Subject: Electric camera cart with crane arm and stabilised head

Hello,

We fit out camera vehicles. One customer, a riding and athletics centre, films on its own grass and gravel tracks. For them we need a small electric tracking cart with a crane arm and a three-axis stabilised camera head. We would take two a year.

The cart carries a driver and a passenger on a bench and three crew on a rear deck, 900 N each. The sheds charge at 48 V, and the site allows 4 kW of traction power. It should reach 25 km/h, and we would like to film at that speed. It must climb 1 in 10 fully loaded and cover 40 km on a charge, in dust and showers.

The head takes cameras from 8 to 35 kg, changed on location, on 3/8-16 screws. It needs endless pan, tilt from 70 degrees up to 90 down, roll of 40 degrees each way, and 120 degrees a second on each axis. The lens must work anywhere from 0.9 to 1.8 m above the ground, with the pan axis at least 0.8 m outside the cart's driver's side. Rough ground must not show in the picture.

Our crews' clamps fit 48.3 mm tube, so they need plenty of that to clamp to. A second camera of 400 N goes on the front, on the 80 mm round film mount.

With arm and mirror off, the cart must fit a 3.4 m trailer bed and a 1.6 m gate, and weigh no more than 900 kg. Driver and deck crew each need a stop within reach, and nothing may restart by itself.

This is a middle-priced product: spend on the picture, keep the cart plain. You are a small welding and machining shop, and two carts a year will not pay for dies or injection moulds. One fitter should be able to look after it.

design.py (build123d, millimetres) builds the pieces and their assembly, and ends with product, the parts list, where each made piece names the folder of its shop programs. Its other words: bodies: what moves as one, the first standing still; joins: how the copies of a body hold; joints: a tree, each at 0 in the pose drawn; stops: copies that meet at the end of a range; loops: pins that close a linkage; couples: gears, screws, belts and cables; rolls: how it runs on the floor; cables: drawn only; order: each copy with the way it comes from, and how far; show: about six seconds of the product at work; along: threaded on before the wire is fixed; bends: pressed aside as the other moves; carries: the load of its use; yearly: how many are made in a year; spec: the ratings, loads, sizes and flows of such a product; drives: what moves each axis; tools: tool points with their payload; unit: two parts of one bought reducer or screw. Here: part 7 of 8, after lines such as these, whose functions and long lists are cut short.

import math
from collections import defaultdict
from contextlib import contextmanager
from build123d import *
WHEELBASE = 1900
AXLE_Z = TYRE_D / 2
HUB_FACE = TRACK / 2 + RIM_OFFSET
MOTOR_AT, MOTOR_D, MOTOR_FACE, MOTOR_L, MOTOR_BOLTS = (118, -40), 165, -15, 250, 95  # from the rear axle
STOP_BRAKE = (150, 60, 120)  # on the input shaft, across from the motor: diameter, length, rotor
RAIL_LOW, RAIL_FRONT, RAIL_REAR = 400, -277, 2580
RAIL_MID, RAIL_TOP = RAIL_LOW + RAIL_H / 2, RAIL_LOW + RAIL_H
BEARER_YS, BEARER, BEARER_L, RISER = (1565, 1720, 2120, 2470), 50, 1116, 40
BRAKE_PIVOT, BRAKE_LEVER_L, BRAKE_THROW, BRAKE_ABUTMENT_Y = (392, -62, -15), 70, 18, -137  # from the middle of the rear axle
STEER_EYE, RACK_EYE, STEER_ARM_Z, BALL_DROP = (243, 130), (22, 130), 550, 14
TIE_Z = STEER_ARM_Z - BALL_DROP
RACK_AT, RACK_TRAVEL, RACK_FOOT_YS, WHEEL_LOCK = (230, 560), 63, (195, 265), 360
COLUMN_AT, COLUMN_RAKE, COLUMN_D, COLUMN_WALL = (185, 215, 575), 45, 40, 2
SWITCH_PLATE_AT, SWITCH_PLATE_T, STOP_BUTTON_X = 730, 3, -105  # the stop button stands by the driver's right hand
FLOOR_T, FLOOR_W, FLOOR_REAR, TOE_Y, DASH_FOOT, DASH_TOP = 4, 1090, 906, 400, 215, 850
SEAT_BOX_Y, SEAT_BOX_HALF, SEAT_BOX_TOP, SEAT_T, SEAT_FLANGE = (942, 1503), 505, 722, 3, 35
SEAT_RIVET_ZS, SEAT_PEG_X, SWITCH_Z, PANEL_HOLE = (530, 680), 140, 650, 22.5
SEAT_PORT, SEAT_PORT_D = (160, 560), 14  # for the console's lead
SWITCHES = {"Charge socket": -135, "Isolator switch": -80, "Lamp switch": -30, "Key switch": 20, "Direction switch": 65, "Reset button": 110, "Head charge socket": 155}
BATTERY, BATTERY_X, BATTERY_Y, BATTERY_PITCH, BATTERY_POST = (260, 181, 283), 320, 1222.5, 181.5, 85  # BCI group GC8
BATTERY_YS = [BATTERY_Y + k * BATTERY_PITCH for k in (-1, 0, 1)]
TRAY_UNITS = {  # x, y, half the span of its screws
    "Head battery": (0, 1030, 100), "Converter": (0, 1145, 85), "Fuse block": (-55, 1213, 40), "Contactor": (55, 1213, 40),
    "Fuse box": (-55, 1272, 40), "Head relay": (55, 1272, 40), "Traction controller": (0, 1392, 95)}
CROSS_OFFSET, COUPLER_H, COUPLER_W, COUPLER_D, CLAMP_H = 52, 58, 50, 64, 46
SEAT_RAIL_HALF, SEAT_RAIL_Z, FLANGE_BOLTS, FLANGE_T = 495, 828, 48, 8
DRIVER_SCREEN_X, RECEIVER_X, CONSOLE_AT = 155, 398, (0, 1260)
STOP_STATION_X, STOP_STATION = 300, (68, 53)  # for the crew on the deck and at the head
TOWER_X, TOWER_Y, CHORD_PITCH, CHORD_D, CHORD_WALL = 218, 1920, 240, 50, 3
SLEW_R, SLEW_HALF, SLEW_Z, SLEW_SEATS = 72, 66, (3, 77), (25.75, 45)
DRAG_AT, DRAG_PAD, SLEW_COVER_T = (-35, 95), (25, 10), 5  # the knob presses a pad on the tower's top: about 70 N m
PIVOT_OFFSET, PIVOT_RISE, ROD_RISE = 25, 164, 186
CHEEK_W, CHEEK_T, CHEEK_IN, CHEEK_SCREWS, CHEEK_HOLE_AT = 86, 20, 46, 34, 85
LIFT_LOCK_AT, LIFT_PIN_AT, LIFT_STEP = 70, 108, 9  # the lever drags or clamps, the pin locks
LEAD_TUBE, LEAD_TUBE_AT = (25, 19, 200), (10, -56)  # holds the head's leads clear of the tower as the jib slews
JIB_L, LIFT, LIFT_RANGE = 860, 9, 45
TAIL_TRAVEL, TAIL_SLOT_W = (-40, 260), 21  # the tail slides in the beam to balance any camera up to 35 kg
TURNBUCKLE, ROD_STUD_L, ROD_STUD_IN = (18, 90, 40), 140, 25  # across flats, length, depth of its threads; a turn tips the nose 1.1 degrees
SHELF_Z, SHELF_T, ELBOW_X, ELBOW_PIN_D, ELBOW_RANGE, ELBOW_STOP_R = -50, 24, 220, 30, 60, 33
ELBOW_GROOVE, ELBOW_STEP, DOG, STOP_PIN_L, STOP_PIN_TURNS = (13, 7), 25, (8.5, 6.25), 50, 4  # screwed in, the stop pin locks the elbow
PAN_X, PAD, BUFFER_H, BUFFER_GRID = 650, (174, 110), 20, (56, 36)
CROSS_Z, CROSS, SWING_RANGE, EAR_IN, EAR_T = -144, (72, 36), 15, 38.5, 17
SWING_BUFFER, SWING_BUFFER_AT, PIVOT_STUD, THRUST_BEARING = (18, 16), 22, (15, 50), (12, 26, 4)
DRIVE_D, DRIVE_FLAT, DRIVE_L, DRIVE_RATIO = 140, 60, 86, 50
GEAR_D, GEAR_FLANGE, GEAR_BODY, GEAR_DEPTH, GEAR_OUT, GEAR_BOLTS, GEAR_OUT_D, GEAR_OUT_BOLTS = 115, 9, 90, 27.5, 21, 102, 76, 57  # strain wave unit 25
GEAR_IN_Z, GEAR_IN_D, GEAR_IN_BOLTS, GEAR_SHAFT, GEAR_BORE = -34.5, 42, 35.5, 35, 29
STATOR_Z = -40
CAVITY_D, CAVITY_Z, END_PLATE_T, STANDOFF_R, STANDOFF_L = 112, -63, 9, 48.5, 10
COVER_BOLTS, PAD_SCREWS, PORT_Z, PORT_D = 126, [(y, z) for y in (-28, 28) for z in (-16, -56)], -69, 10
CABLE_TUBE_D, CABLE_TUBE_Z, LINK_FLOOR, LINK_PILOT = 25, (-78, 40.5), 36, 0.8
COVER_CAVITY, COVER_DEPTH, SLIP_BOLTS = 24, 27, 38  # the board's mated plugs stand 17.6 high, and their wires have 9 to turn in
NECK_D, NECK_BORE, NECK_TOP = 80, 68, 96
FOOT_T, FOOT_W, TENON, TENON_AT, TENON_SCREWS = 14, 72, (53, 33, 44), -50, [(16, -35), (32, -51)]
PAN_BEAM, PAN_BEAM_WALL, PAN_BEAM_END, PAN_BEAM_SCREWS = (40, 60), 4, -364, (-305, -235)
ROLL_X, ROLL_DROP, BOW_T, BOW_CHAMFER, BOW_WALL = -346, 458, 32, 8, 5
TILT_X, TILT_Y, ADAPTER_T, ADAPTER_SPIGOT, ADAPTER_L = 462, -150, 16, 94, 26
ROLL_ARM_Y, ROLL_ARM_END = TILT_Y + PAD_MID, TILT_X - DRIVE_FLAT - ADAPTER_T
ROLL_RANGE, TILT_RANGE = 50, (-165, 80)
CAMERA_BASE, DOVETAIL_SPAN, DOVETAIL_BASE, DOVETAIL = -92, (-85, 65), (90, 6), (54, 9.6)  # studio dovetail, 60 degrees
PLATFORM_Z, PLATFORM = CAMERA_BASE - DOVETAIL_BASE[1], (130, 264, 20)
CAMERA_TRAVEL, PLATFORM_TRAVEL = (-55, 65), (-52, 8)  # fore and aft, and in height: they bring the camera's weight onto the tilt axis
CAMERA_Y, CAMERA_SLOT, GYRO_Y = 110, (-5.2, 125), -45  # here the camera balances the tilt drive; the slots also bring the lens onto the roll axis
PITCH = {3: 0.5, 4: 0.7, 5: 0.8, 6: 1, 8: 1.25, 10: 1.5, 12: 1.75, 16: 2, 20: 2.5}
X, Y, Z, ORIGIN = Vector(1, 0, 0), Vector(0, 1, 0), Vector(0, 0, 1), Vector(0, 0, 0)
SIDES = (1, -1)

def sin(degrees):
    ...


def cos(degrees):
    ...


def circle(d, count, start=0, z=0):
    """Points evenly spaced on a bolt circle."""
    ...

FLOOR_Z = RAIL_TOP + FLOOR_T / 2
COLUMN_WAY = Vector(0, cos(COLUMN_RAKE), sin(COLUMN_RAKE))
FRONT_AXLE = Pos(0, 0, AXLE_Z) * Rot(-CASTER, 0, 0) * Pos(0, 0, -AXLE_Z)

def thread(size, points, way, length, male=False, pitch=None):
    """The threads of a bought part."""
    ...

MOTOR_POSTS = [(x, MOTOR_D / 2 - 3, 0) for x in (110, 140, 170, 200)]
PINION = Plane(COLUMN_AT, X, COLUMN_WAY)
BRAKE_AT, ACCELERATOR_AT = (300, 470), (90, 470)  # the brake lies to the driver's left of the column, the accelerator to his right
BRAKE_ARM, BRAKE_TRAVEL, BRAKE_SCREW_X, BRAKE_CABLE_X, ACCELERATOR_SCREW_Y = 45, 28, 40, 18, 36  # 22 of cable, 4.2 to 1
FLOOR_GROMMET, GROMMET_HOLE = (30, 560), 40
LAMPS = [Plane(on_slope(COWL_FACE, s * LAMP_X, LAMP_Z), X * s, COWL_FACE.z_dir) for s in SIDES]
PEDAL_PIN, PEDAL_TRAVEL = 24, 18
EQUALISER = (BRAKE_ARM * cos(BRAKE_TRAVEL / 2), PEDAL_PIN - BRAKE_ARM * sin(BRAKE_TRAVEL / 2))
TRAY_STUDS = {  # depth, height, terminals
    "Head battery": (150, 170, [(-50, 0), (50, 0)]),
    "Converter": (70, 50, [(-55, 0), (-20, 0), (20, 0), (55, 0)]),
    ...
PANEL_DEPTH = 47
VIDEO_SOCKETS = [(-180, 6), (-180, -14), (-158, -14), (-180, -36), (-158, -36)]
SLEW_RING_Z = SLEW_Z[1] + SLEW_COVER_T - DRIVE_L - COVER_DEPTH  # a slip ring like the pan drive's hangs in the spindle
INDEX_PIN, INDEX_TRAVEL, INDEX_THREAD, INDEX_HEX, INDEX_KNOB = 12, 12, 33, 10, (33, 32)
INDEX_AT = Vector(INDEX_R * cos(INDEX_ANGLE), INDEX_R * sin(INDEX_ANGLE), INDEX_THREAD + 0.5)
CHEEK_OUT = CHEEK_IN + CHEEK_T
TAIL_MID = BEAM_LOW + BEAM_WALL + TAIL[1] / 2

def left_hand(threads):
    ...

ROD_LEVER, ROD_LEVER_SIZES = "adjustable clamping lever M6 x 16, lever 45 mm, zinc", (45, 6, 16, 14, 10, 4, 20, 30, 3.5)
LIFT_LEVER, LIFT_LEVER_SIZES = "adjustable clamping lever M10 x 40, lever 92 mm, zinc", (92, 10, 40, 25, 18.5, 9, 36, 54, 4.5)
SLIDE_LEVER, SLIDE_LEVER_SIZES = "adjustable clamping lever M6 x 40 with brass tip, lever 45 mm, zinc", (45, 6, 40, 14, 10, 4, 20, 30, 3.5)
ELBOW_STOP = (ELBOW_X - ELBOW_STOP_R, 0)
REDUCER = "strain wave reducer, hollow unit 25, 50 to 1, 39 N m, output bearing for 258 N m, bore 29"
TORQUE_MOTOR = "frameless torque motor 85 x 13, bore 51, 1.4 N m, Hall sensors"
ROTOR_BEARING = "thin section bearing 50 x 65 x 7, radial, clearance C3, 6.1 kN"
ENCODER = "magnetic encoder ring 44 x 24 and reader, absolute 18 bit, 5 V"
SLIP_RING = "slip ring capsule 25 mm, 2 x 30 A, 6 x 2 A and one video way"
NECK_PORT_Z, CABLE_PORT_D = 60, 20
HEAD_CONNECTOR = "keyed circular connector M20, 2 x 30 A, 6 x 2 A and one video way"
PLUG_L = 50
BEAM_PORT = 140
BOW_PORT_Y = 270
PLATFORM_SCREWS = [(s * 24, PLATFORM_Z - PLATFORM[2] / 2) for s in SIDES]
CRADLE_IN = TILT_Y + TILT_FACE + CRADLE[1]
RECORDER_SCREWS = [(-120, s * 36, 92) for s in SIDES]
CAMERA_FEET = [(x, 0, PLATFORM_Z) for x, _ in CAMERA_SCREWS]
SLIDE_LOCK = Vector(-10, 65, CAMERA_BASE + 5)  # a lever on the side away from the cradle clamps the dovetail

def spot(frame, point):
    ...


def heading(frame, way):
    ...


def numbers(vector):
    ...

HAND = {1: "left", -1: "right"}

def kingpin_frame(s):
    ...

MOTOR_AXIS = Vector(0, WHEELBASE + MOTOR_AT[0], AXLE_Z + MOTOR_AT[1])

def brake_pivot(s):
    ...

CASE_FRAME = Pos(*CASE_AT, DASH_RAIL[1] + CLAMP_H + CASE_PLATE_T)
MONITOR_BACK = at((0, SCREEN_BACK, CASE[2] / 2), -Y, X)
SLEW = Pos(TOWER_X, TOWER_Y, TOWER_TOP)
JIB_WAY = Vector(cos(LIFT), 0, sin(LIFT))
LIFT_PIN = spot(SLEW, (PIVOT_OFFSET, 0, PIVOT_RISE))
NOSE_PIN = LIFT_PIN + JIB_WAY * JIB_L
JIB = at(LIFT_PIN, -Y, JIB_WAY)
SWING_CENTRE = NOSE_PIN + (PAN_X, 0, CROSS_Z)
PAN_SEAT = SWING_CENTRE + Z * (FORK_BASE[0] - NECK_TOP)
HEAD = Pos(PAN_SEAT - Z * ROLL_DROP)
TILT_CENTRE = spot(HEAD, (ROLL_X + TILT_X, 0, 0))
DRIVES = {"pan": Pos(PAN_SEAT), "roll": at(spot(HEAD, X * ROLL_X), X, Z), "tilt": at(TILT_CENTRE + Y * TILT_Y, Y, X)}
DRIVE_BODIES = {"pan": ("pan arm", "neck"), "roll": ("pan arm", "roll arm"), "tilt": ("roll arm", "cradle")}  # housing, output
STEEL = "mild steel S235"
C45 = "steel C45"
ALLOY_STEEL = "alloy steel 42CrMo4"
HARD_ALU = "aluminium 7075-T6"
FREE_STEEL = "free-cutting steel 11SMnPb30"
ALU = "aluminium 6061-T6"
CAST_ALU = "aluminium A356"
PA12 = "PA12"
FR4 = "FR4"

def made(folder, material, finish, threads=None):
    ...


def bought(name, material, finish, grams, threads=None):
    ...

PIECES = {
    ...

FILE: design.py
    "Brake sector": made("brake_sector", ALU, "aluminium"),
    "Sector nut": bought("T-slot nut DIN 508, slot 12, M10", "steel", "blackened steel", 22, thread(10, [Z * -7], Z, 14)),
    "Lever washer": bought("hardened washer DIN 6340 M10, 28 x 10.5 x 4", "steel", "blackened steel", 16),
    "Lever spring": bought("Belleville spring A 20, 1.55 free, pressed to 1.5 kN", "spring steel 51CrV4", "phosphated, dark grey", 2),
    "Lift bearing inner": {"bought": "BEARING 6204"},
    "Lift bearing outer": {"bought": "BEARING 6204"},
    "Arm switch": bought("sealed plunger switch with M12x1 neck, 1 NC", "brass, pa6", "black plastic", 45, thread(12, [Z * CHEEK_T], -Z, CHEEK_T + 7, True, 1)),
    "Switch nut": bought("hex lock nut M12x1, 17 across flats, 4 high", "brass", "nickel", 4, thread(12, [ORIGIN], Z, 4, pitch=1)),
    "Lift axle": made("lift_axle", C45, "steel"),
    "Axle spacer": made("axle_spacer", ALU, "aluminium"),
    "Axle disc": made("axle_disc", ALU, "white paint"),
    "Drag knob": bought("star knob 50, M10 x 50 stud", "pa6, steel", "black plastic", 75, thread(10, [ORIGIN], -Z, 50, True)),
    "Drag pad": bought("friction pad 25 x 10, steel-backed", "friction lining on steel", "#4a4038 plastic", 18),
    "Pivot block": made("pivot_block", ALU, "white paint"),
    "Nose block": made("nose_block", ALU, "white paint"),
    "Nose nut plate": made("nose_nut_plate", STEEL, "zinc steel"),
    "Tail nut plate": made("tail_nut_plate", STEEL, "zinc steel"),
    "Tail guide": made("tail_guide", STEEL, "zinc steel"),
    "Beam plug": bought("ribbed plastic plug for tube 100 x 60 x 4", "ldpe", "white plastic", 28),
    "Tail plug": bought("ribbed plastic plug for tube 80 x 50 x 5", "ldpe", "black plastic", 17),
    "Jib beam": made("jib_beam", ALU, "white paint"),
    "Jib tail": made("jib_tail", STEEL, "#6d6e69 paint"),
    "Counterweight": made("counterweight", STEEL, "#5d5450 paint"),
    "Weight handle": made("weight_handle", STEEL, "#5d5450 paint"),
    "Weight collar": made("weight_collar", FREE_STEEL, "zinc steel"),
    "Levelling bar": made("levelling_bar", ALU, "#dfe8f2 anodised aluminium"),
    "Rod adjuster": made("rod_adjuster", ALU, "white paint"),
    "Turnbuckle": bought("hexagon turnbuckle M12 x 90, right-hand and left-hand", "steel", "zinc steel", 125, thread(12, [Z * (-TURNBUCKLE[1] / 2)], Z, TURNBUCKLE[2]) + left_hand(thread(12, [Z * (TURNBUCKLE[1] / 2)], -Z, TURNBUCKLE[2]))),
    "Left-hand stud": bought("turnbuckle stud M12 x 140, one end left-hand, class 8.8", "steel", "zinc steel", 105, thread(12, [ORIGIN], -Z, 60, True) + left_hand(thread(12, [Z * -ROD_STUD_L], Z, 60, True))),
    "Rod lever insert": bought(ROD_LEVER, "mild steel", "blackened steel", 9.2, thread(6, [ORIGIN], -Z, 16, True)),
    "Rod lever": bought(ROD_LEVER, "zinc die casting", "black paint", 28),
    "Lift lever insert": bought(LIFT_LEVER, "mild steel", "blackened steel", 61, thread(10, [ORIGIN], -Z, 40, True)),
    "Lift lever": bought(LIFT_LEVER, "zinc die casting", "black paint", 145),
    "Fork spacer": made("fork_spacer", FREE_STEEL, "zinc steel"),
    "Post spacer": made("post_spacer", FREE_STEEL, "zinc steel"),
    "Post plate": made("post_plate", ALU, "white paint"),
    "Post cap": made("post_cap", ALU, "white paint"),
    "Nose bush": bought("flanged composite bush 16 x 18 x 17, flange 24", "mild steel strip with sintered bronze and PTFE lining", "tin-plated steel", 8.3),
    "Nose pin": made("nose_pin", ALLOY_STEEL, "steel"),
    "Nose bracket": made("nose_bracket", HARD_ALU, "white paint"),

    "Stop pin": bought("set screw M12 x 50 with dog point, ISO 4028, 45H", "hardened steel", "blackened steel", 35, thread(12, [ORIGIN], -Z, STOP_PIN_L - DOG[1], True)),
    "Elbow pin": made("elbow_pin", ALLOY_STEEL, "steel"),
    "Elbow bush": bought("flanged plain bush 30 x 34 x 26, flange 42, plastic", "filled pa6", "dark grey plastic", 9),
    "Elbow cap": made("elbow_cap", ALU, "#1c1c1d anodised aluminium"),
    "Isolator arm": made("isolator_arm", ALU, "#8d8d92 anodised aluminium"),
    "Isolator block": made("isolator_block", ALU, "#1c1c1d anodised aluminium"),
    "Lower pad": made("lower_pad", ALU, "white paint"),
    "Upper pad": made("upper_pad", ALU, "white paint"),
    "Guide bush": bought("plain sintered bush 16 x 20 x 32", "sintered bronze", "brass", 24),
    "Buffer": bought("rubber buffer mount 25 x 20 M6, two tapped holes", "rubber on steel", "black rubber", 26, thread(6, [ORIGIN], Z, 6) + thread(6, [Z * BUFFER_H], -Z, 6)),
    "Hanger sleeve": made("hanger_sleeve", ALU, "aluminium"),
    "Upper yoke": made("upper_yoke", ALU, "#c9cacb anodised aluminium"),
    "Joint cross": made("joint_cross", ALU, "#1c1c1d anodised aluminium"),
    "Swing buffer": bought("polyurethane rubber buffer 18 x 16, 90 Shore A", "polyurethane rubber", "black rubber", 5),
    "Lower fork": made("lower_fork", ALU, "#c9cacb anodised aluminium"),
    "Shoulder screw": bought("shoulder screw 12 x 20, M10, ISO 7379, 12.9", "alloy steel 12.9", "blackened steel", 40, thread(10, [Z * -3], -Z, 13, True)),
    "Friction washer": {"bought": "NYLON M12"},
    "Friction lining": bought("woven friction disc 32 x 12.2 x 2.5", "friction lining", "#4a4038 plastic", 3),
    "Pivot stud": bought("stud DIN 939 M12 x 50, class 8.8", "steel", "blackened steel", 52, thread(12, [ORIGIN], -Z, PIVOT_STUD[0], True) + thread(12, [Z * PIVOT_STUD[1]], -Z, 30, True)),
    "Thrust bearing": bought("needle thrust bearing AXK 1226 with two washers, 12 x 26 x 4, 30 kN", "bearing steel", "ground steel", 10),
    "Pivot spring": bought("Belleville spring A 25, 2.05 free, pressed to 2.9 kN", "spring steel 51CrV4", "phosphated, dark grey", 4.4),
    "Drive housing": made("drive_housing", ALU, "#232324 anodised aluminium"),
    "Reducer": bought(REDUCER, "alloy steel", "grey steel", 1428),
    "Reducer output": bought(REDUCER, "bearing steel", "bright steel", 420, thread(4, circle(GEAR_OUT_BOLTS, 12, z=GEAR_OUT), -Z, 6)),
    "Reducer input": bought(REDUCER, "alloy steel", "bright steel", 185, thread(3, circle(GEAR_IN_BOLTS, 6, z=GEAR_IN_Z), Z, 4.5)),
    "Stator": bought(TORQUE_MOTOR, "laminated silicon steel", "steel", 164.2),
    "Windings": bought(TORQUE_MOTOR, "copper, potted", "copper", 168),
    "Rotor": bought(TORQUE_MOTOR, "steel ring with neodymium magnets", "nickel", 120.4),
    "Motor leads": bought(TORQUE_MOTOR, "copper wire in ptfe, glass-epoxy board", "green", 3.52),
    "Rotor hub": made("rotor_hub", ALU, "aluminium"),
    "Rotor bearing inner": bought(ROTOR_BEARING, "bearing steel", "ground steel", 21),
    "Rotor bearing outer": bought(ROTOR_BEARING, "bearing steel", "ground steel", 30),
    "End plate": made("end_plate", ALU, "aluminium"),
    "Standoff": bought("male-female hexagon standoff M4 x 10 + 15, 7 across flats, brass", "brass", "brass", 4, thread(4, [ORIGIN], -Z, 15, True) + thread(4, [Z * STANDOFF_L], -Z, 7)),
    "Encoder ring": bought(ENCODER, "steel", "blackened steel", 30),
    "Encoder reader": bought(ENCODER, "zinc", "black plastic", 14),
    "Cable tube": made("cable_tube", ALU, "aluminium"),
    "Tube nut": bought("hex lock nut M25x1.5, 30 across flats, 4 high", "brass", "nickel", 10, thread(25, [ORIGIN], Z, 4, pitch=1.5)),
    "Tube bearing inner": bought("ball bearing 6905, 25 x 42 x 9, sealed", "bearing steel", "ground steel", 14),
    "Tube bearing outer": bought("ball bearing 6905, 25 x 42 x 9, sealed", "bearing steel", "ground steel", 28),
    "Driver board": made("driver_board", FR4, "green plastic"),
    "Head socket": bought("panel socket of a " + HEAD_CONNECTOR, "brass", "nickel", 35, thread(20, [ORIGIN], -Z, 8, True, 1.5) + thread(20, [Z * 3], Z, 11, True, 1)),
    "Head plug": bought("cable plug of a " + HEAD_CONNECTOR, "brass", "black plastic", 60, thread(20, [Z * 4], Z, 10, pitch=1)),
    "Pan neck": made("pan_neck", ALU, "#232324 anodised aluminium"),
    "Roll flange": made("roll_flange", ALU, "#232324 anodised aluminium"),
    "Tilt flange": made("tilt_flange", ALU, "#232324 anodised aluminium"),
    "Pan cover": made("pan_cover", PA12, "#232324 plastic"),
    "Roll cover": made("roll_cover", PA12, "#232324 plastic"),
    "Tilt cover": made("tilt_cover", PA12, "#38393b plastic"),
    "Slip ring": bought(SLIP_RING, "plastic", "black plastic", 40),
    "Slip ring rotor": bought(SLIP_RING, "plastic", "brass", 15),
    "Rubber bush": bought("rubber bush 12 x 20 x 8", "rubber", "black rubber", 2),
    "Junction box": made("junction_box", PA12, "#77787a plastic"),
    "Socket cover": made("socket_cover", PA12, "#4a4b4d plastic"),
    "Cover grommet": bought("barbed push-in grommet, hole 12, bore 8, wall 3", "rubber", "black rubber", 1),
    "Arm foot": made("arm_foot", ALU, "#9a9a9a anodised aluminium"),
    "Pan beam": made("pan_beam", ALU, "#aeb7c2 anodised aluminium"),
    "Beam grommet": bought("barbed push-in grommet, hole 20, bore 15, wall 4", "rubber", "black rubber", 2.4),
    "Pan beam plug": bought("ribbed plastic plug for tube 60 x 40 x 4, with cable hole", "ldpe", "black plastic", 10),
    "Near bow half": made("near_bow_half", ALU, "#3d3d3d anodised aluminium"),
    "Far bow half": made("far_bow_half", ALU, "#3d3d3d anodised aluminium"),
    "Roll arm": made("roll_arm", CAST_ALU, "#1e1e1f paint"),
    "Tilt adapter": made("tilt_adapter", ALU, "#55565a anodised aluminium"),
    "Cradle bar": made("cradle_bar", ALU, "#6f7172 anodised aluminium"),
    "Camera platform": made("camera_platform", ALU, "#2b2b2c anodised aluminium"),
    "Gyro": bought("three-axis gyro and accelerometer unit, CAN, 24 V 3 W", "aluminium", "#8a8c8e paint", 220),
    "Camera screw": bought("camera screw 3/8-16 x 32", "steel", "chrome", 28, thread(9.525, [ORIGIN], -Z, 32, True, 1.588)),
    "Dovetail plate": bought("studio dovetail plate 150 x 90, tapped 3/8-16", "aluminium", "#2b2b2c anodised aluminium", 400, thread(9.525, CAMERA_FEET, Z, DOVETAIL_BASE[1] + DOVETAIL[1], pitch=1.588)),
    "Slide lever insert": bought(SLIDE_LEVER, "mild steel", "blackened steel", 14, thread(6, [ORIGIN], -Z, 40, True)),
    "Slide lever": bought(SLIDE_LEVER, "zinc die casting", "black paint", 28),
    "Camera": bought("cine camera 24 V 90 W on a sliding bridge plate with rod clamp", "magnesium", "#232425 plastic", 7500, thread(6, [SLIDE_LOCK], -Y, 38) + thread(6, RECORDER_SCREWS, -Z, 12) + thread(54, [X * 95], -X, 12, pitch=1)),
    "Lens": bought("cine zoom lens with focus and iris motors", "aluminium, glass", "#15171b plastic", 3200, thread(54, [X * 95], -X, 11, True, 1)),
    "Matte box": bought("matte box with clamp ring 112", "carbon", "#3a3d39 plastic", 700),
    "Camera rods": bought("pair of studio rods 19 x 276 with bridge", "stainless steel", "chrome", 600),
    "Recorder": bought("on-board video recorder, powered by the camera", "aluminium", "#6c7482 paint", 1400),
    "Bolt M6x16": {"bought": "ISO4017 M6x16"},
    "Bolt M6x40": {"bought": "ISO4017 M6x40"},
    "Bolt M10x25": {"bought": "ISO4017 M10x25"},
    "Bolt M10x30": {"bought": "ISO4017 M10x30"},
    "Bolt M10x45": {"bought": "ISO4017 M10x45"},
    "Bolt M10x55": {"bought": "ISO4017 M10x55"},
    "Bolt M10x80": {"bought": "ISO4017 M10x80"},
    "Bolt M12x35": {"bought": "ISO4017 M12x35"},
    "Bolt M12x55": {"bought": "ISO4017 M12x55"},
    "Bolt M12x80": {"bought": "ISO4017 M12x80"},
    "Bolt M12x90": {"bought": "ISO4017 M12x90"},
    "Bolt M12x100": {"bought": "ISO4017 M12x100"},
    "Bolt M12x110": {"bought": "ISO4017 M12x110"},
    "Bolt M12x150": {"bought": "ISO4017 M12x150"},
    "Bolt M12x160": {"bought": "ISO4017 M12x160"},
    "Button screw M6x12": {"bought": "ISO7380 M6x12"},
    "Button screw M6x16": {"bought": "ISO7380 M6x16"},
    "Button screw M6x20": {"bought": "ISO7380 M6x20"},
    "Button screw M6x25": {"bought": "ISO7380 M6x25"},
    "Button screw M10x20": {"bought": "ISO7380 M10x20"},
    "Button screw M10x25": {"bought": "ISO7380 M10x25"},
    "Cap screw M3x8": {"bought": "ISO4762 M3x8"},
    "Cap screw M3x12": {"bought": "ISO4762 M3x12"},
    "Cap screw M4x8": {"bought": "ISO4762 M4x8"},
    "Cap screw M4x12": {"bought": "ISO4762 M4x12"},
    "Cap screw M4x16": {"bought": "ISO4762 M4x16"},
    "Cap screw M4x20": {"bought": "ISO4762 M4x20"},
    "Cap screw M6x10": {"bought": "ISO4762 M6x10"},
    "Cap screw M6x16": {"bought": "ISO4762 M6x16"},
    "Cap screw M6x20": {"bought": "ISO4762 M6x20"},
    "Cap screw M6x25": {"bought": "ISO4762 M6x25"},
    "Cap screw M6x40": {"bought": "ISO4762 M6x40"},
    "Cap screw M6x55": {"bought": "ISO4762 M6x55"},
    "Cap screw M8x20": {"bought": "ISO4762 M8x20"},
    "Cap screw M8x25": {"bought": "ISO4762 M8x25"},
    "Cap screw M8x30": {"bought": "ISO4762 M8x30"},
    "Cap screw M8x40": {"bought": "ISO4762 M8x40"},
    "Cap screw M8x45": {"bought": "ISO4762 M8x45"},
    "Cap screw M8x70": {"bought": "ISO4762 M8x70"},
    "Cap screw M10x20": {"bought": "ISO4762 M10x20"},
    "Cap screw M10x25": {"bought": "ISO4762 M10x25"},
    "Cap screw M10x30": {"bought": "ISO4762 M10x30"},
    "Cap screw M10x35": {"bought": "ISO4762 M10x35"},
    "Cap screw M12x35": {"bought": "ISO4762 M12x35"},
    "Cap screw M16x110": {"bought": "ISO4762 M16x110"},
    "Dowel 6x20": {"bought": "ISO2338 6x20"},
    "Dowel 10x24": {"bought": "ISO2338 10x24"},
    "Dowel 10x45": {"bought": "ISO2338 10x45"},
    "Dowel 16x90": {"bought": "ISO2338 16x90"},
    "Jam nut M10": {"bought": "ISO4035 M10"},
    "Jam nut M12": {"bought": "ISO4035 M12"},
    "Jam nut M20": {"bought": "ISO4035 M20x1.5"},
    "Lock nut M4": {"bought": "ISO10511 M4"},
    "Lock nut M6": {"bought": "ISO7040 M6"},
    "Lock nut M12": {"bought": "ISO7040 M12"},
    "Lock nut M16": {"bought": "ISO7040 M16"},
    "Rivet 4x6": {"bought": "RIVET 4x6"},
    "Rivet 4x11": {"bought": "RIVET 4x11"},
    "Set screw M6x6": {"bought": "ISO4026 M6x6"},
    "Set screw M6x12": {"bought": "ISO4026 M6x12"},
    "Set screw M12x12": {"bought": "ISO4026 M12x12"},
    "Stud M6x310": {"bought": "ROD M6x310"},
    "Stud M12x140": {"bought": "ROD M12x140"},
    "Stud M20x490": {"bought": "ROD M20x490"},
    "Tapping screw 2.9x9.5": {"bought": "TAPPING 2.9x9.5"},
    "Tapping screw 2.9x13": {"bought": "TAPPING 2.9x13"},
    "Thumb screw M6x20": bought("knurled thumb screw M6 x 20, head 16", "steel", "blackened steel", 16, thread(6, [ORIGIN], -Z, 20, True)),
    "Washer M6": {"bought": "ISO7089 M6"},
    "Washer M12": {"bought": "ISO7089 M12"},
}


def slide(name, on, moves, point, axis, travel, holds_by):
    return {"name": name, "type": "slide", "on": on, "moves": moves, "at": numbers(point), "axis": numbers(axis), "range": list(travel), "holds_by": holds_by}


def hinge(name, on, moves, point, axis, **words):
    return {"name": name, "type": "hinge", "on": on, "moves": moves, "at": numbers(point), "axis": numbers(axis), **words}


JOINTS = [
    hinge("steering", "chassis", "steering wheel", COLUMN_AT, COLUMN_WAY, range=[-WHEEL_LOCK, WHEEL_LOCK], holds_by="hand"),  # let go, the caster centres it
    {"name": "rack", "type": "slide", "on": "chassis", "moves": "rack", "at": [0, *RACK_AT], "axis": [1, 0, 0], "range": [-RACK_TRAVEL, RACK_TRAVEL]},
    *[{**hinge(HAND[s] + " tie rod", "rack", HAND[s] + " tie rod", spot(FRONT_AXLE, (s * RACK_EYE[0], RACK_EYE[1], TIE_Z)), X), "type": "ball"} for s in SIDES],
    *[hinge(HAND[s] + " kingpin", "chassis", HAND[s] + " knuckle", pin.position, heading(pin, Z)) for s in SIDES for pin in [FRONT_AXLE * kingpin_frame(s)]],
    *[hinge(HAND[s] + " front wheel", HAND[s] + " knuckle", HAND[s] + " front wheel", (s * HUB_FACE, 0, AXLE_Z), X) for s in SIDES],
    *[hinge(HAND[s] + " rear wheel", "chassis", HAND[s] + " rear wheel", (s * HUB_FACE, WHEELBASE, AXLE_Z), X) for s in SIDES],
    # Each pedal is sprung inside its unit: the brake latches for parking, the accelerator falls back from the foot
    hinge("brake pedal", "chassis", "brake pedal", (*BRAKE_AT, RAIL_TOP + FLOOR_T + PEDAL_PIN), X, range=[0, BRAKE_TRAVEL], holds_by=["Brake pedal-1", "Brake pedal base-1"]),
    hinge("accelerator", "chassis", "accelerator", (*ACCELERATOR_AT, RAIL_TOP + FLOOR_T + PEDAL_PIN), X, range=[0, PEDAL_TRAVEL], holds_by="hand"),
    *[hinge(HAND[s] + " brake", "chassis", HAND[s] + " brake", brake_pivot(s), Z * s, range=[0, BRAKE_THROW]) for s in SIDES],
    hinge("armature", "chassis", "armature", MOTOR_AXIS, X),
    # Pins out and head lifted over the cart, the jib slews all round on its slip ring; the pin sets it every 15 degrees
    hinge("slew", "chassis", "fork", SLEW.position + Z * 35, Z, after={"slew pin": INDEX_TRAVEL, "lift pin": INDEX_TRAVEL, "lift": 25}, holds_by=["Index pin-1", "Tower top-1"]),
    slide("slew pin", "fork", "slew pin", spot(SLEW, INDEX_AT), Z, (0, INDEX_TRAVEL), ["Index pin-1", "Index body-1"]),
    # The weights ride above the pivot, so a balanced jib is up to 35 N m top-heavy: the sprung lining holds that, and the pin any change of load
    hinge("lift", "fork", "jib", LIFT_PIN, -Y, range=[-LIFT_RANGE - LIFT, LIFT_RANGE - LIFT], after={"lift pin": INDEX_TRAVEL}, holds_by=["Index pin-2", "Brake sector-1"]),
    slide("lift pin", "fork", "lift pin", LIFT_PIN + (0, CHEEK_OUT, LIFT_PIN_AT), Y, (0, INDEX_TRAVEL), ["Index pin-2", "Index body-2"]),
    slide("tail", "jib", "tail", spot(JIB, Y * TAIL_MID), -JIB_WAY, TAIL_TRAVEL, ["Tail nut plate-1", "Jib tail-1"]),
    hinge("nose", "jib", "nose post", NOSE_PIN, -Y),
    hinge("levelling", "fork", "levelling rod", LIFT_PIN + Z * ROD_RISE, -Y),
    hinge("elbow", "nose post", "isolator arm", NOSE_PIN + X * ELBOW_X, Z, range=[-ELBOW_RANGE, ELBOW_RANGE], after={"elbow lock": -360 * STOP_PIN_TURNS}, holds_by=["Stop pin-1", "Isolator arm-1"]),
    {**hinge("elbow lock", "nose post", "elbow lock", NOSE_PIN + (*ELBOW_STOP, SHELF_Z), Z, range=[-360 * STOP_PIN_TURNS, 0]), "type": "screw", "pitch": PITCH[12]},
    # The head hangs by its weight between buffers; the linings damp it, and hold it plumb against what the bow's trim holes leave over
    hinge("swing", "isolator arm", "cross", SWING_CENTRE, Y, range=[-SWING_RANGE, SWING_RANGE], holds_by=["Friction lining-1", "Upper yoke-1"]),
    hinge("sway", "cross", "neck", SWING_CENTRE, X, range=[-SWING_RANGE, SWING_RANGE], holds_by=["Friction lining-2", "Lower fork-1"]),
    hinge("head pan", "neck", "pan arm", PAN_SEAT, Z),
    hinge("head roll", "pan arm", "roll arm", DRIVES["roll"].position, X, range=[-ROLL_RANGE, ROLL_RANGE]),
    hinge("head tilt", "roll arm", "cradle", DRIVES["tilt"].position, -Y, range=list(TILT_RANGE)),
    slide("platform", "cradle", "platform", TILT_CENTRE + (0, CRADLE_IN, PLATFORM_SCREWS[0][1]), Z, PLATFORM_TRAVEL, ["Camera platform-1", "Cradle bar-1"]),
    slide("camera slide", "platform", "camera", TILT_CENTRE + (0, CAMERA_Y, CAMERA_BASE), X, CAMERA_TRAVEL, ["Slide lever insert-1", "Dovetail plate-1"]),
    *[hinge(axis + " rotor", DRIVE_BODIES[axis][0], axis + " rotor", spot(frame, Z * STATOR_Z), heading(frame, Z)) for axis, frame in DRIVES.items()],
]


def via(body, *points, frame=Location()):
    return [(body, spot(frame, p)) for p in points]


def cable(d, finish, way):
    """A lead through points on bodies; at each it heads from the point before to the one after."""
    spots = [p for _, p in way]
    runs = [(b - a).normalized() for a, b in zip(spots, spots[1:])]
    turns = [(a + b).normalized() for a, b in zip(runs[:1] + runs, runs + runs[-1:])]
    return {"d": d, "finish": finish, "through": [[body, numbers(p), numbers(t)] for (body, p), t in zip(way, turns)]}


def lead(d, finish, *points):
    return cable(d, finish, via("chassis", *points))


def webbing(finish, way, width, across=X):
    count = round(width / 6)
    return [cable(6, finish, [(body, p + across * (6 * k - 3 * count + 3)) for body, p in way]) for k in range(count)]


def post(s, outer, row):
    return Vector(s * (BATTERY_X + (BATTERY_POST if outer else -BATTERY_POST)), BATTERY_YS[row], RAIL_LOW + BATTERY[2] + 12)


def terminal(name, k):
    x, y, _ = TRAY_UNITS[name]
    _, high, studs = TRAY_STUDS[name]
    return Vector(x + studs[k][0], y + studs[k][1], RAIL_LOW + high + 12)


def up_from(name, k, rise=30):
    return terminal(name, k), terminal(name, k) + Z * rise


def down_to(name, k, rise=30):
    return up_from(name, k, rise)[::-1]


FUSE_WAYS = ("48 V", "converter", "control", "charge", "pack", "24 V", "head", "head charge", "console", "12 V", "lamps", "monitors")


def behind(switch, x=0, z=0):
    """Into the contacts of a device in the seat's front wall."""
    end = Vector(SWITCHES[switch] + x, SEAT_BOX_Y[0] + PANEL_DEPTH, SWITCH_Z + z)
    return end + Y * 30, end


def fuse(way):
    return "Fuse box", FUSE_WAYS.index(way)


def brake_cable(s):
    """From the equaliser through the floor and under the battery tray to a drum's lever."""
    x, y = BRAKE_AT[0] + s * BRAKE_CABLE_X, BRAKE_AT[1] + BRAKE_ARM
    eye = brake_pivot(s) - X * (s * BRAKE_LEVER_L)
    sheath = [(x, y, RAIL_TOP + 6), (x, y, RAIL_TOP - 14), (x, y + 30, 412), (x - 3, 620, 385), (150 + 150 * s, 860, 338), (270 * s, 1400, 330), (285 * s, 1560, 300), (312 * s, 1690, 275),
              (eye.X, WHEELBASE + BRAKE_ABUTMENT_Y - 16, eye.Z + 1), (eye.X, WHEELBASE + BRAKE_ABUTMENT_Y + 8, eye.Z + 1)]
    return cable(6, BLACK, via("brake pedal", (x, BRAKE_AT[1] + EQUALISER[0], RAIL_TOP + FLOOR_T + EQUALISER[1])) + via("chassis", *sheath) + via(HAND[s] + " brake", eye))


def hop(start, end, z):
    """From one stud over to another, rising to this height."""
    a, b = terminal(*start), terminal(*end)
    return *up_from(*start, 14), Vector(*tuple(a * 0.7 + b * 0.3)[:2], z), Vector(*tuple(a * 0.3 + b * 0.7)[:2], z), *down_to(*end, 14)


def to_motor(k, x, z):
    end = MOTOR_AXIS + MOTOR_POSTS[k] + Y * 18
    return (x, 1560, z), (x, 2000, z), (x + 10, 2170 + 18 * k, 380), (end.X, 2200 + 14 * k, 290), end + Y * 45, end


RED, BLACK, BLUE, PALE = "red rubber", "black rubber", "#3f68b0 rubber", "#d4d2d6 rubber"
PACK_PLUS, PACK_MINUS = post(1, False, 0) - X * 9, post(-1, False, 0) + X * 9
TRACTION_LEADS = [
    *[lead(12, BLACK, post(s, outer, row) + Y * 9, post(s, outer, row) + (0, BATTERY_PITCH / 2, 8), post(s, outer, row + 1) - Y * 9) for s in SIDES for row, outer in ((0, True), (1, False))],
    lead(12, BLACK, post(1, True, 2) + Y * 9, (401, 1448, 701), (355, 1475, 703), (285, 1477, 703), (-285, 1477, 703), (-355, 1475, 703), (-401, 1448, 701), post(-1, True, 2) + Y * 9),
    lead(12, RED, PACK_PLUS, (165, 1052, 698), (20, 1095, 692), (-58, 1068, 664), *behind("Isolator switch", z=5)),
    lead(12, RED, *behind("Isolator switch", z=-6)[::-1], (-80, 1125, 625), (-75, 1200, 540), *down_to("Fuse block", 0)),
    lead(12, RED, *up_from("Fuse block", 1, 60), (-25, 1216, 548), (22, 1221, 552), *down_to("Contactor", 0)),
    lead(12, RED, *up_from("Contactor", 1), (62, 1280, 560), *down_to("Traction controller", 2)),
    lead(12, BLACK, PACK_MINUS, (-162, 1062, 696), (-115, 1180, 660), (-60, 1305, 580), *down_to("Traction controller", 0)),
    lead(12, RED, *up_from("Traction controller", 1), (45, 1365, 570), (100, 1420, 500), (100, 1485, 440), *to_motor(0, 85, 430)),
    lead(12, BLACK, *up_from("Traction controller", 3), (-72, 1425, 556), (-100, 1412, 505), (-100, 1480, 442), *to_motor(1, -60, 430)),
    *[lead(5, BLACK, *up_from("Traction controller", 4 + k, 15), (x, 1470, 516), (x, 1489, 495), (x, 1492, 462), *to_motor(2 + k, x + 30, 450)) for k, x in enumerate((-18, 18))],
    lead(6, RED, *behind("Charge socket", 4)[::-1], (-125, 1130, 620), (-100, 1270, 540), *down_to(*fuse("charge"))),
    lead(6, RED, *up_from(*fuse("pack")), (-40, 1250, 620), (60, 1130, 700), (140, 1080, 708), PACK_PLUS + Z * 6),
    lead(6, BLACK, *behind("Charge socket", -4)[::-1], (-170, 1040, 696), PACK_MINUS + Z * 6),
]
UNDER_FLOOR = [(125, 1120, 560), (106, 1085, 470), (107, 940, 440)]
TO_THE_NOSE = [(90, 800, 440), (80, 200, 440), (76, 80, 452)]
SIGNAL_PLUG, PACK_RETURN = ("Traction controller", 6), ("Traction controller", 0)
OVER_FLOOR = [(FLOOR_GROMMET[0], 640, 440), (FLOOR_GROMMET[0], 578, 456)]
STOP_CONTACTS = spot(PINION.location, (STOP_BUTTON_X, 0, SWITCH_PLATE_AT + SWITCH_PLATE_T - PANEL_DEPTH))
STATION_CONTACTS = Vector(STOP_STATION_X, BEARER_YS[1] + STOP_STATION[0] / 2, SEAT_RAIL_Z + CLAMP_H + 20)


def to_stop_button(s):
    """Through the floor and up beside the column."""
    column = [spot(PINION.location, (x, 4 * s, along)) for x, along in ((-70, 200), (-30, 290), (-27, 330), (-27, 480), (-30, 520), (-80, 600))]
    return (*UNDER_FLOOR, *OVER_FLOOR, (FLOOR_GROMMET[0] - 8, FLOOR_GROMMET[1] + 3 * s, FLOOR_Z), (20, 520, 506), (30, 420, 520), *column, STOP_CONTACTS + X * (4 * s) - COLUMN_WAY * 25, STOP_CONTACTS + X * (4 * s))


def to_stop_station(s):
    """Under the deck, through its grommet and out of the tower's foot."""
    x = 3 * s
    return ((96 + x, 1440, 480), (84 + x, 1500, 455), (66 + x, 1630, 525), (66 + x, 1840, 545), (175, 1905 + x, 575), (TOWER_X + x, TOWER_Y - 10, 640), (TOWER_X + x, TOWER_Y - 12, 690),
            (250 + x, 1850, 712), (272 + x, 1790, 715), (280 + x, 1762, 790), (290 + x, 1776, 870), STATION_CONTACTS + (x, 14, 0), STATION_CONTACTS + X * x)


CONTROL_LEADS = [
    lead(5, RED, *hop(("Fuse block", 1), fuse("48 V"), 490)),
    lead(4, RED, *up_from(*fuse("control")), (10, 1200, 600), *to_stop_button(1)),
    lead(4, RED, *to_stop_button(-1)[::-1], (110, 1260, 545), *to_stop_station(1)),
    lead(4, RED, *to_stop_station(-1)[::-1], (112, 1280, 570), (50, 1110, 640), *behind("Key switch", 4)),
    lead(4, RED, *behind("Key switch", -4)[::-1], (60, 1060, 668), *behind("Reset button", -4)),
    lead(4, RED, *behind("Reset button", -4)[::-1], (90, 1140, 630), (35, 1250, 560), *down_to("Head relay", 4)),
    lead(4, RED, *behind("Reset button", 4)[::-1], (118, 1140, 620), (60, 1250, 540), *down_to("Head relay", 2)),
    lead(4, RED, *hop(("Head relay", 5), ("Head relay", 2), 482)),  # the holding contact
    lead(4, RED, *hop(("Head relay", 2), ("Contactor", 2), 520)),
    lead(4, RED, *hop(("Contactor", 2), SIGNAL_PLUG, 625)),  # the controller's key-switch input
    lead(4, BLACK, *hop(("Head relay", 3), PACK_RETURN, 530)),
    lead(4, BLACK, *hop(("Contactor", 3), SIGNAL_PLUG, 585)),
    lead(4, BLACK, *behind("Key switch", z=6)[::-1], (25, 1150, 660), (45, 1400, 610), *down_to(*SIGNAL_PLUG)),  # the slow mode
    cable(4, BLACK, via("fork", (PIVOT_OFFSET, -CHEEK_OUT - 38, PIVOT_RISE + CHEEK_HOLE_AT), (22, -122, 243), (5, -128, 215), (-20, -108, 160), (-30, -72, 112), (-24, -40, 95), (-4, -8, 96),
                        (4, 0, SLEW_Z[1] + SLEW_COVER_T + 3), frame=SLEW)),  # the arm switch, two cores, to the slew's slip ring
    lead(4, BLACK, (60, 1848, 560), (60, 1760, 530), (58, 1640, 450), (56, 1560, 410), (56, 1500, 455), (56, 1493, 495), (54, 1474, 516), *down_to(*SIGNAL_PLUG, 15)),  # its cores again, out of the pale lead
    lead(5, BLACK, *behind("Direction switch")[::-1], (66, 1150, 665), (56, 1400, 620), *down_to(*SIGNAL_PLUG)),
    lead(4, BLACK, *behind("Charge socket", z=6)[::-1], (-125, 1150, 670), (30, 1420, 600), *down_to(*SIGNAL_PLUG)),  # no driving while on charge
    lead(4, BLACK, *up_from(*SIGNAL_PLUG, 15), (54, 1474, 516), (56, 1493, 495), (56, 1500, 455), (56, 1560, 410), (60, 1900, 420), (90, 2018, 362), (200, 2018, 345), (250, 2018, 305),
         MOTOR_AXIS + X * (MOTOR_FACE + MOTOR_L + 25), MOTOR_AXIS + X * (MOTOR_FACE + MOTOR_L)),  # speed pickup
    lead(4, BLACK, *up_from(*SIGNAL_PLUG, 15), (54, 1474, 516), (56, 1493, 495), (56, 1500, 455), (56, 1560, 410), (60, 1900, 420), (10, 1975, 405), (-60, 2018, 380),
         MOTOR_AXIS + (-110, 0, STOP_BRAKE[0] / 2 + 30), MOTOR_AXIS + (-110, 0, STOP_BRAKE[0] / 2)),  # the stop brake's coil, two cores
    *[lead(5, BLACK, *up_from(*SIGNAL_PLUG), (80, 1380, 600), *UNDER_FLOOR, *OVER_FLOOR, (FLOOR_GROMMET[0] + 7 * k, FLOOR_GROMMET[1], FLOOR_Z), *way)
      for k, way in enumerate(([(40, 530, 506), (40, 492, 503), (62, 482, 502)], [(70, 548, 504), (200, 530, 496), (248, 486, 500), (272, 482, 500)]))],  # the pedals' sender and switches
    *[brake_cable(s) for s in SIDES],
    lead(4, RED, *hop(fuse("converter"), ("Converter", 0), 510)),
    lead(4, BLACK, *hop(PACK_RETURN, ("Converter", 1), 595)),
    lead(6, RED, *hop(("Converter", 2), fuse("12 V"), 530)),
    lead(4, RED, *up_from(*fuse("lamps"), 60), (-30, 1130, 625), *behind("Lamp switch", -4)),
    *[lead(5, finish, *start, *UNDER_FLOOR, *TO_THE_NOSE, (60 * s, -30, 500), (80 * s, -50, 660), (300 * s, -80, 700), lamp.from_local_coords((0, y, -80)), lamp.from_local_coords((0, y, -55)))
      for s, lamp in zip(SIDES, LAMPS) for finish, y, start in ((RED, 4, (*behind("Lamp switch", 4)[::-1], (60, 1110, 620))), (BLACK, -4, (*up_from("Converter", 3), (85, 1140, 565))))],
]
MONITOR_SOCKET = CASE_FRAME * MONITOR_BACK
TO_SEAT = [(575, 420, 445), (575, 540, 436), (575, 900, 440)]
TO_RECEIVER = [(560, 1440, 545), (560, 1500, 680), (535, 1640, 760), (432, 1668, 900), (445, 1712, 1010), (RECEIVER_X + 56, BEARER_YS[1] - 4, SEAT_RAIL_Z + CLAMP_H + 158)]
RECEIVER_TAP = (556, 880, 452)
TO_MONITOR_FUSE = [(130, 54, 930), (220, 60, 915), (440, 66, 900), (545, 80, 860), (566, 130, 780), (570, 240, 640), (570, 420, 450), (560, 560, 452), RECEIVER_TAP, (500, 922, 445), (250, 925, 440), (190, 932, 450),
                   (172, 962, 495), (135, 1125, 530), (10, 1290, 530), *down_to(*fuse("monitors"), 20)]
UNDER_THE_CASE = [Vector(p) for p in ((-546, 36, 1175), (-489, 20, 1099), (-413, 10, 990), (-339, 10, 934), (-260, 36, 926), (-150, 52, 928), (-50, 48, 968), (16, 60, 1022))]
MONITOR_LEADS = [
    cable(6, BLUE, via("chassis", (*VIDEO_SOCKETS[0], 16), (*VIDEO_SOCKETS[0], 40), frame=MONITOR_SOCKET) + via("chassis", (-546, 20, 1321), *UNDER_THE_CASE, (59, 50, 1046), (150, 10, 1112), (168, 12, 1130))),
    cable(6, BLUE, via("chassis", (*VIDEO_SOCKETS[2], 16), (*VIDEO_SOCKETS[2], 40), frame=MONITOR_SOCKET)
          + via("chassis", (-535, 24, 1300), (-548, 40, 1170), (-577, -20, 1115), (-640, -62, 1078), (-660, -50, 1020), (-655, 20, 860), (-640, 0, 740), (-650, 110, 640), (-582, 190, 550), (-575, 420, 445),
                (-585, 900, 430), (-545, 1480, 560), (-500, 1515, 700), (-382, 1520, 800), (-287, 1490, 870), (-200, 1390, 846), (-150, 1320, 856))),
    lead(6, BLUE, (282, 22, 1190), (324, 50, 1170), (418, 60, 1134), (513, 40, 1078), (580, 10, 1052), (656, 0, 1006), (664, 34, 955), (662, 48, 905), (640, 84, 884), (582, 150, 800), (575, 250, 640), *TO_SEAT, *TO_RECEIVER),
    cable(5, BLUE, via("chassis", (60, -48, 20), (56, -140, 22), (30, -184, 24), (-10, -190, 24), (-140, -190, 26), (-175, -188, 42), (-192, -196, 56), (-199, -216, 58), frame=MONITOR_SOCKET)  # 12 V for the monitors, two cores, tied behind the video lead
          + via("chassis", *[p + Y * 6 for p in UNDER_THE_CASE], (55, 44, 1005), (88, 40, 963), *TO_MONITOR_FUSE)),
    cable(5, BLACK, via("chassis", (106, -36, 20), (120, -46, 22), (108, -62, 22), (88, -70, 21), (98, -82, 20), frame=MONITOR_SOCKET)),  # from the battery plate to the plug
    lead(5, BLACK, (DRIVER_SCREEN_X + 40, 24, 1130), (DRIVER_SCREEN_X + 40, 34, 1100), (170, 56, 1000), TO_MONITOR_FUSE[1]),
    lead(5, BLACK, RECEIVER_TAP, *[Vector(p) + (-10, -4, 6) for p in TO_RECEIVER]),  # 12 V for the receiver, two cores, spliced to the monitors' lead and tied beside the video lead
    lead(4, BLACK, (135, 1125, 530), (100, 1138, 520), *down_to("Converter", 3, 20)),  # their return
    lead(6, BLACK, (100, 1160, 850), (90, 1040, 846), (64, 935, 846), (85, 905, 810), (135, 900, 782), (190, 905, 760), (190, 900, 640), (168, 900, 575),
         *[(SEAT_PORT[0], SEAT_BOX_Y[0] + y, SEAT_PORT[1]) for y in (-14, 0, 20)], (140, 1110, 540), (20, 1280, 560), *down_to(*fuse("console"))),  # 24 V for the console, two cores
    lead(4, BLACK, (140, 1110, 540), (60, 1075, 630), *down_to("Head battery", 0, 20)),  # its return
]
UP_THE_TOWER = [(60, 1630, 540), (60, 1840, 560), (165, 1912, 585), (TOWER_X, TOWER_Y, 640), (TOWER_X, TOWER_Y, 760), (TOWER_X + 60, TOWER_Y, 1700), (TOWER_X + 50, TOWER_Y, 1860)]
POST, NECK = Pos(NOSE_PIN), Pos(PAN_SEAT)


SLACK_LOOPS = ([(367, 2170, 1937), (583, 2120, 1907), (751, 2060, 1947), (878, 2010, 2051), (935, 1980, 2177)], [(367, 2170, 1922), (582, 2120, 1867), (751, 2060, 1915), (854, 2010, 1972), (932, 1980, 2119)])


def up_the_tower(k):
    """Into the slew spindle, to its slip ring."""
    y = 8 * k - 4
    return via("chassis", *[Vector(p) + Y * (8 * k) for p in UP_THE_TOWER]) + via("chassis", (0, y, -70), (0, y, -30), (0, y, SLEW_RING_Z - CABLE_TUBE_Z[0] - 8), frame=SLEW)


def to_head(k):
    """From the slew's slip ring through the lead tube, in a slack loop to the nose post, and over the isolator to the head's plug."""
    x, z, end, side = PIVOT_OFFSET - LEAD_TUBE_AT[0] + 8 * k - 4, PIVOT_RISE + LEAD_TUBE_AT[1], CHEEK_IN + LEAD_TUBE[2], Y * (8 * k)
    fork = via("fork", (8 * k - 4, 0, SLEW_Z[1] + SLEW_COVER_T + 3), (8 * k - 2, 8, z - 10), (x, CHEEK_IN - 8, z), (x, CHEEK_OUT, z), (x, end - 20, z), (x, end, z), (x, end + 12, z - 1), (x + 17, end + 42, z - 75), frame=SLEW)
    over = (via("nose post", (-105, 56, 60), (-62, 54, 225), (-5, 20, 284), (60, 10, 246), (207, 10, 173), frame=POST)
            + via("isolator arm", (377, 20, 113), (500, 60, 58), (560, 110, -40), frame=POST) + via("neck", (-30, 160, 130), frame=NECK))
    plug = via("neck", *[(8 * k - 4, NECK_D / 2 + PLUG_L + y, NECK_PORT_Z) for y in (28, 0)], frame=NECK)
    return fork + via("fork", *SLACK_LOOPS[k][:3]) + via("nose post", *SLACK_LOOPS[k][3:]) + [(body, p + side) for body, p in over] + plug


def down_the_neck(k):
    x = 4 - 8 * k
    return via("neck", (x, NECK_D / 2 - 8, NECK_PORT_Z), (x, 20, NECK_PORT_Z), (x, 3, 50), (x, 0, 25), (x, 0, CABLE_TUBE_Z[0] + 8), frame=NECK)


SPLICE_Z, TAP_BEND = -DRIVE_L - COVER_CAVITY + 4, 14

def into_drive(axis, s):
    """From the port in a flat, through end plate and board to the splice under the cover."""
    return via(DRIVE_BODIES[axis][0], (s * 75, 0, PORT_Z), (s * 59, 0, PORT_Z), (s * 49, 0, -76), (s * 47, 0, -92), (s * 43, 0, SPLICE_Z + 1), (s * 30, 0, SPLICE_Z), frame=DRIVES[axis])


def board_tap(axis, s):
    """From the splice, in an open loop under the cover, to the board's supply plug."""
    loop = [(s * 30, 0), *([(-21, 4), (-11, 14), (-13, 30)] if s < 0 else [(9, 21), (-9, 30)]), (-24, 35), (-35, 28)]
    return via(DRIVE_BODIES[axis][0], *[(*p, SPLICE_Z) for p in loop], *[(-37, TAP_BEND * (1 - sin(a)), SPLICE_Z + TAP_BEND * (1 - cos(a))) for a in range(0, 91, 15)], frame=DRIVES[axis])


def through_drive(axis, s, y):
    case, output = DRIVE_BODIES[axis]
    return via(case, (s * 30, 0, SPLICE_Z), (s * 12, y, SPLICE_Z + 3), (s * 2, y, -88), frame=DRIVES[axis]) + via(output, (0, y, -60), (0, y, CABLE_TUBE_Z[1] + 4), frame=DRIVES[axis])


FROM_SLIP_RING = via("pan arm", (0, 0, -DRIVE_L - COVER_DEPTH - 3), (-12, 0, -136), (-70, 0, -145), (-128, 0, -124), (-BEAM_PORT, 0, -94), (-BEAM_PORT, 0, -76), frame=NECK)
DOWN_THE_BOW = (via("pan arm", (-175, 0, -60), (PAN_BEAM_END + 20, 0, TENON_AT), (PAN_BEAM_END - 8, 0, TENON_AT), frame=NECK)
                + via("pan arm", (-400, 0, 362), (-462, 0, 285), (-474, 0, 222), (-448, 0, 222), (-428, 0, 262), (-404, 0, BOW_PORT_Y), (-382, 0, BOW_PORT_Y - 1), (-370, 0, 248), (-395, 0, 205), (-410, 0, 150), frame=HEAD))
ALONG_THE_ARM = via("roll arm", (ROLL_X + 66, -40, 0), (ROLL_X + 92, ROLL_ARM_Y + 20, 0), (ROLL_X + 200, ROLL_ARM_Y, 0), (10, TILT_Y + PORT_Z + 4, 0), frame=HEAD)
CRADLE_FRAME = Pos(TILT_CENTRE)
HEAD_LEADS = [
    lead(6, RED, *up_from("Head battery", 1, 20), (30, 1110, 612), (-45, 1270, 575), *down_to(*fuse("24 V"))),
    lead(6, RED, *hop(fuse("head"), ("Head relay", 0), 495)),
    lead(5, RED, *behind("Head charge socket", 4)[::-1], (140, 1130, 650), (-10, 1275, 590), *down_to(*fuse("head charge"))),
    lead(5, BLACK, *behind("Head charge socket", -4)[::-1], (80, 1062, 640), *down_to("Head battery", 0, 20)),
    cable(7, BLUE, via("chassis", *up_from("Head relay", 1), (100, 1330, 530), (104, 1440, 470), (90, 1500, 445), (72, 1565, 462)) + up_the_tower(0)),  # two cores of 4 mm2
    lead(5, BLACK, *up_from("Head battery", 0, 20), (0, 1110, 630), (85, 1260, 580), (100, 1330, 530)),  # its return
    cable(7, PALE, via("chassis", (150, 1320, 856), (230, 1440, 850), (230, 1522, 790), (150, 1514, 660), (70, 1516, 590)) + up_the_tower(1)[1:]),
    *[cable(7, finish, way(k)) for k, finish in enumerate((BLUE, PALE)) for way in (to_head, down_the_neck)],
    cable(6, BLUE, [(b, p - Y * 3) for b, p in FROM_SLIP_RING] + via("pan arm", (-126, 0, PORT_Z), (-110, 0, PORT_Z), frame=NECK) + into_drive("pan", -1)),
    cable(6, "#8a8c8c rubber", [(b, p + Y * 4) for b, p in FROM_SLIP_RING] + DOWN_THE_BOW + into_drive("roll", 1)),
    cable(6, BLACK, through_drive("roll", 1, 0) + ALONG_THE_ARM + into_drive("tilt", -1)),
    *[cable(4, RED, board_tap(axis, s)) for axis, s in (("pan", -1), ("roll", 1), ("tilt", -1))],
    cable(5, BLACK, through_drive("tilt", -1, 3) + via("cradle", (0, -76, 0), (20, -72, -40), frame=CRADLE_FRAME)
          + via("platform", (70, -66, -110), (50, -55, -181), (0, GYRO_Y, -188), (0, GYRO_Y, PLATFORM_Z - PLATFORM[2] - 46), frame=CRADLE_FRAME)),
    cable(5, BLUE, via("roll arm", (-30, 0, SPLICE_Z), (5, -20, SPLICE_Z), (41, -3, SPLICE_Z + 1), (47, 0, -88), (DRIVE_FLAT - 6, 0, PORT_Z - 3), (DRIVE_FLAT + 14, 0, PORT_Z), (DRIVE_FLAT + 34, 0, PORT_Z), (150, 2, PORT_Z), (214, 62, -50), frame=DRIVES["tilt"])
          + via("cradle", (177, -150, -142), (115, -125, -172), (85, -70, -140), frame=CRADLE_FRAME) + via("camera", (80, 0, -80), (60, CAMERA_Y - 75, -50), frame=CRADLE_FRAME)),
    cable(5, BLUE, via("camera", (-140, -75, -50), (-150, -97, -88), (-110, -97, -140), (-76, -92, -100), (-60, -75, -55), frame=CRADLE_FRAME * Pos(0, CAMERA_Y, 0))),
    *[cable(2, finish, via(DRIVE_BODIES[axis][0], (-36.5 * cos(a), 36.5 * sin(a), -73), (-42, a / 5, -78), (-46, a / 5, -86), (-38, 12 + a / 5, -92), frame=frame))
      for axis, frame in DRIVES.items() for a, finish in ((-20, RED), (0, BLACK), (20, BLUE))],
    *[cable(2, PALE, via(DRIVE_BODIES[axis][0], *points, frame=frame)) for axis, frame in DRIVES.items()
      for points in ([(36.5, 0, -61), (43, -3, -70), (45, -4, -86), (38, -14, -92)], [(14, 34, -74.5), (34, 20, -76), (45, 5, -84), (38, 16, -92)])],  # Hall sensors, encoder
]
TEAL, GREEN, GREY_BLUE = "#4f6f72 fabric", "#4f7a55 fabric", "#7f93b4 fabric"
STRAPS = [
    *webbing(GREY_BLUE, via("tail", (-345, 1953, 2130), (-345, 1950, 2200), (-343, 1920, 2216), (-340, 1889, 2200), (-325, 1880, 2120))
             + via("chassis", (-186, 1800, 1721), (48, 1692, 900), (60, 1689, 820), (60, 1720, 798)), 30),
    *webbing(TEAL, via("nose post", (32, -46, -28), frame=POST) + via("chassis", (867, 1200, 1604), (664, 130, 1080), (650, 10, 1065)), 24),
    *webbing(TEAL, via("nose post", (26, -46, -24), (20, -66, -60), (10, -70, -110), (-10, -72, -204), (-51, -120, -340), (-101, -170, -542), (-168, -220, -641), (-177, -220, -769), (-200, -225, -720), (-160, -215, -660), frame=POST), 24),
    *webbing(TEAL, via("nose post", (-51, -125, -340), (-10, -120, -459), (24, -120, -544), (-15, -120, -577), (-101, -165, -542), frame=POST), 18),
    cable(5, TEAL, via("nose post", (0, 36, -60), frame=POST) + via("chassis", (879, 2000, 1602), (646, 2000, 745))),
    cable(8, GREEN, via("nose post", (30, -8, 250), frame=POST) + via("isolator arm", (207, -8, 173), (377, -8, 113), (520, -8, 48), frame=POST)),
    *webbing(GREEN, via("isolator arm", (372, -8, 113), (368, -48, 20), (367, -50, -44), frame=POST), 18),
    cable(6, PALE, via("nose post", (207, -8, 170), (224, -4, 110), (ELBOW_X, 0, 37), frame=POST)),
    cable(12, "#7b3f8f fabric", via("isolator arm", (500, -30, -50), (517, -30, -170), frame=POST)),
    *[cable(9, "#b5b0cf fabric", via("tail", (x, 1870, 2058), (x + 36, 1860, 1875)) + via("chassis", (-328 + 30 * k, 1840, 1635 - 40 * k), (-139, 1810, 1467 - 40 * k), (TOWER_X - 146, 1800, 1471 - 25 * k)))
      for k, x in enumerate((-456, -434))],
]

# Supply rails and what they feed
#   48 V, 300 A: six 8 V batteries, isolator, 300 A fuse, contactor, traction controller; armature 35 mm2, field 4 mm2.
#     The charge socket lies across the pack through its 25 A fuse. The brake pedal pulls both drums' levers through its equaliser and two cables, and latches for parking.
#   48 V, 5 A: fuse box, stop button on the column, stop station on the deck, key switch, reset button, and the coils of head relay and contactor, which the relay's
#     own contact then holds: either stop and the key cut every drive, and nothing restarts until reset is pressed.
#     The same held rail feeds the controller's logic at its key-switch input; the controller precharges, and then closes the contactor coil's return.
#     Pedals, direction, charge interlock, speed pickup and the key's "rigged" position, which limits the cart to 8 km/h, go to the controller's signal plug.
#     There the arm switch lies in series with the key, by two spare cores of the pale lead: only with the key at "run" and the arm off is the circuit closed and the cart fast.
#     The held rail also feeds the stop brake's coil (1 A); the controller closes its return to drive off and opens it at standstill, and either stop or the key cuts it.
#   12 V, 25 A: the converter, on its 10 A fuse, feeds both lamps through a 7.5 A fuse and the lamp switch (4 A), and monitors and receiver through another 7.5 A (5 A).
#   24 V, 30 A: head battery, 30 A fuse, head relay, the blue lead of 4 mm2 up the tower, the slew's slip ring, the head's plug, its slip ring, and on through the head.
#     Each driver board (8 A peak, on its own 10 A fuse), the gyro and the camera (4 A) has a tap from a splice under a drive's cover: 28 A at most, none of it through a board.
#     Each board drives its motor's three phases and reads its Hall sensors and encoder. The head has no brakes.
#     The head's charge socket lies across this battery through a 15 A fuse, and the console hangs on it through one of 2 A.
#   CAN and video: console, the pale lead up the tower, both slip rings, and on beside the 24 V to boards, gyro and camera.
CABLES = TRACTION_LEADS + CONTROL_LEADS + MONITOR_LEADS + HEAD_LEADS + STRAPS

product = {
    "name": "Electric camera tracking cart with jib and stabilized head",
    "yearly": 2,
    "pieces": PIECES,
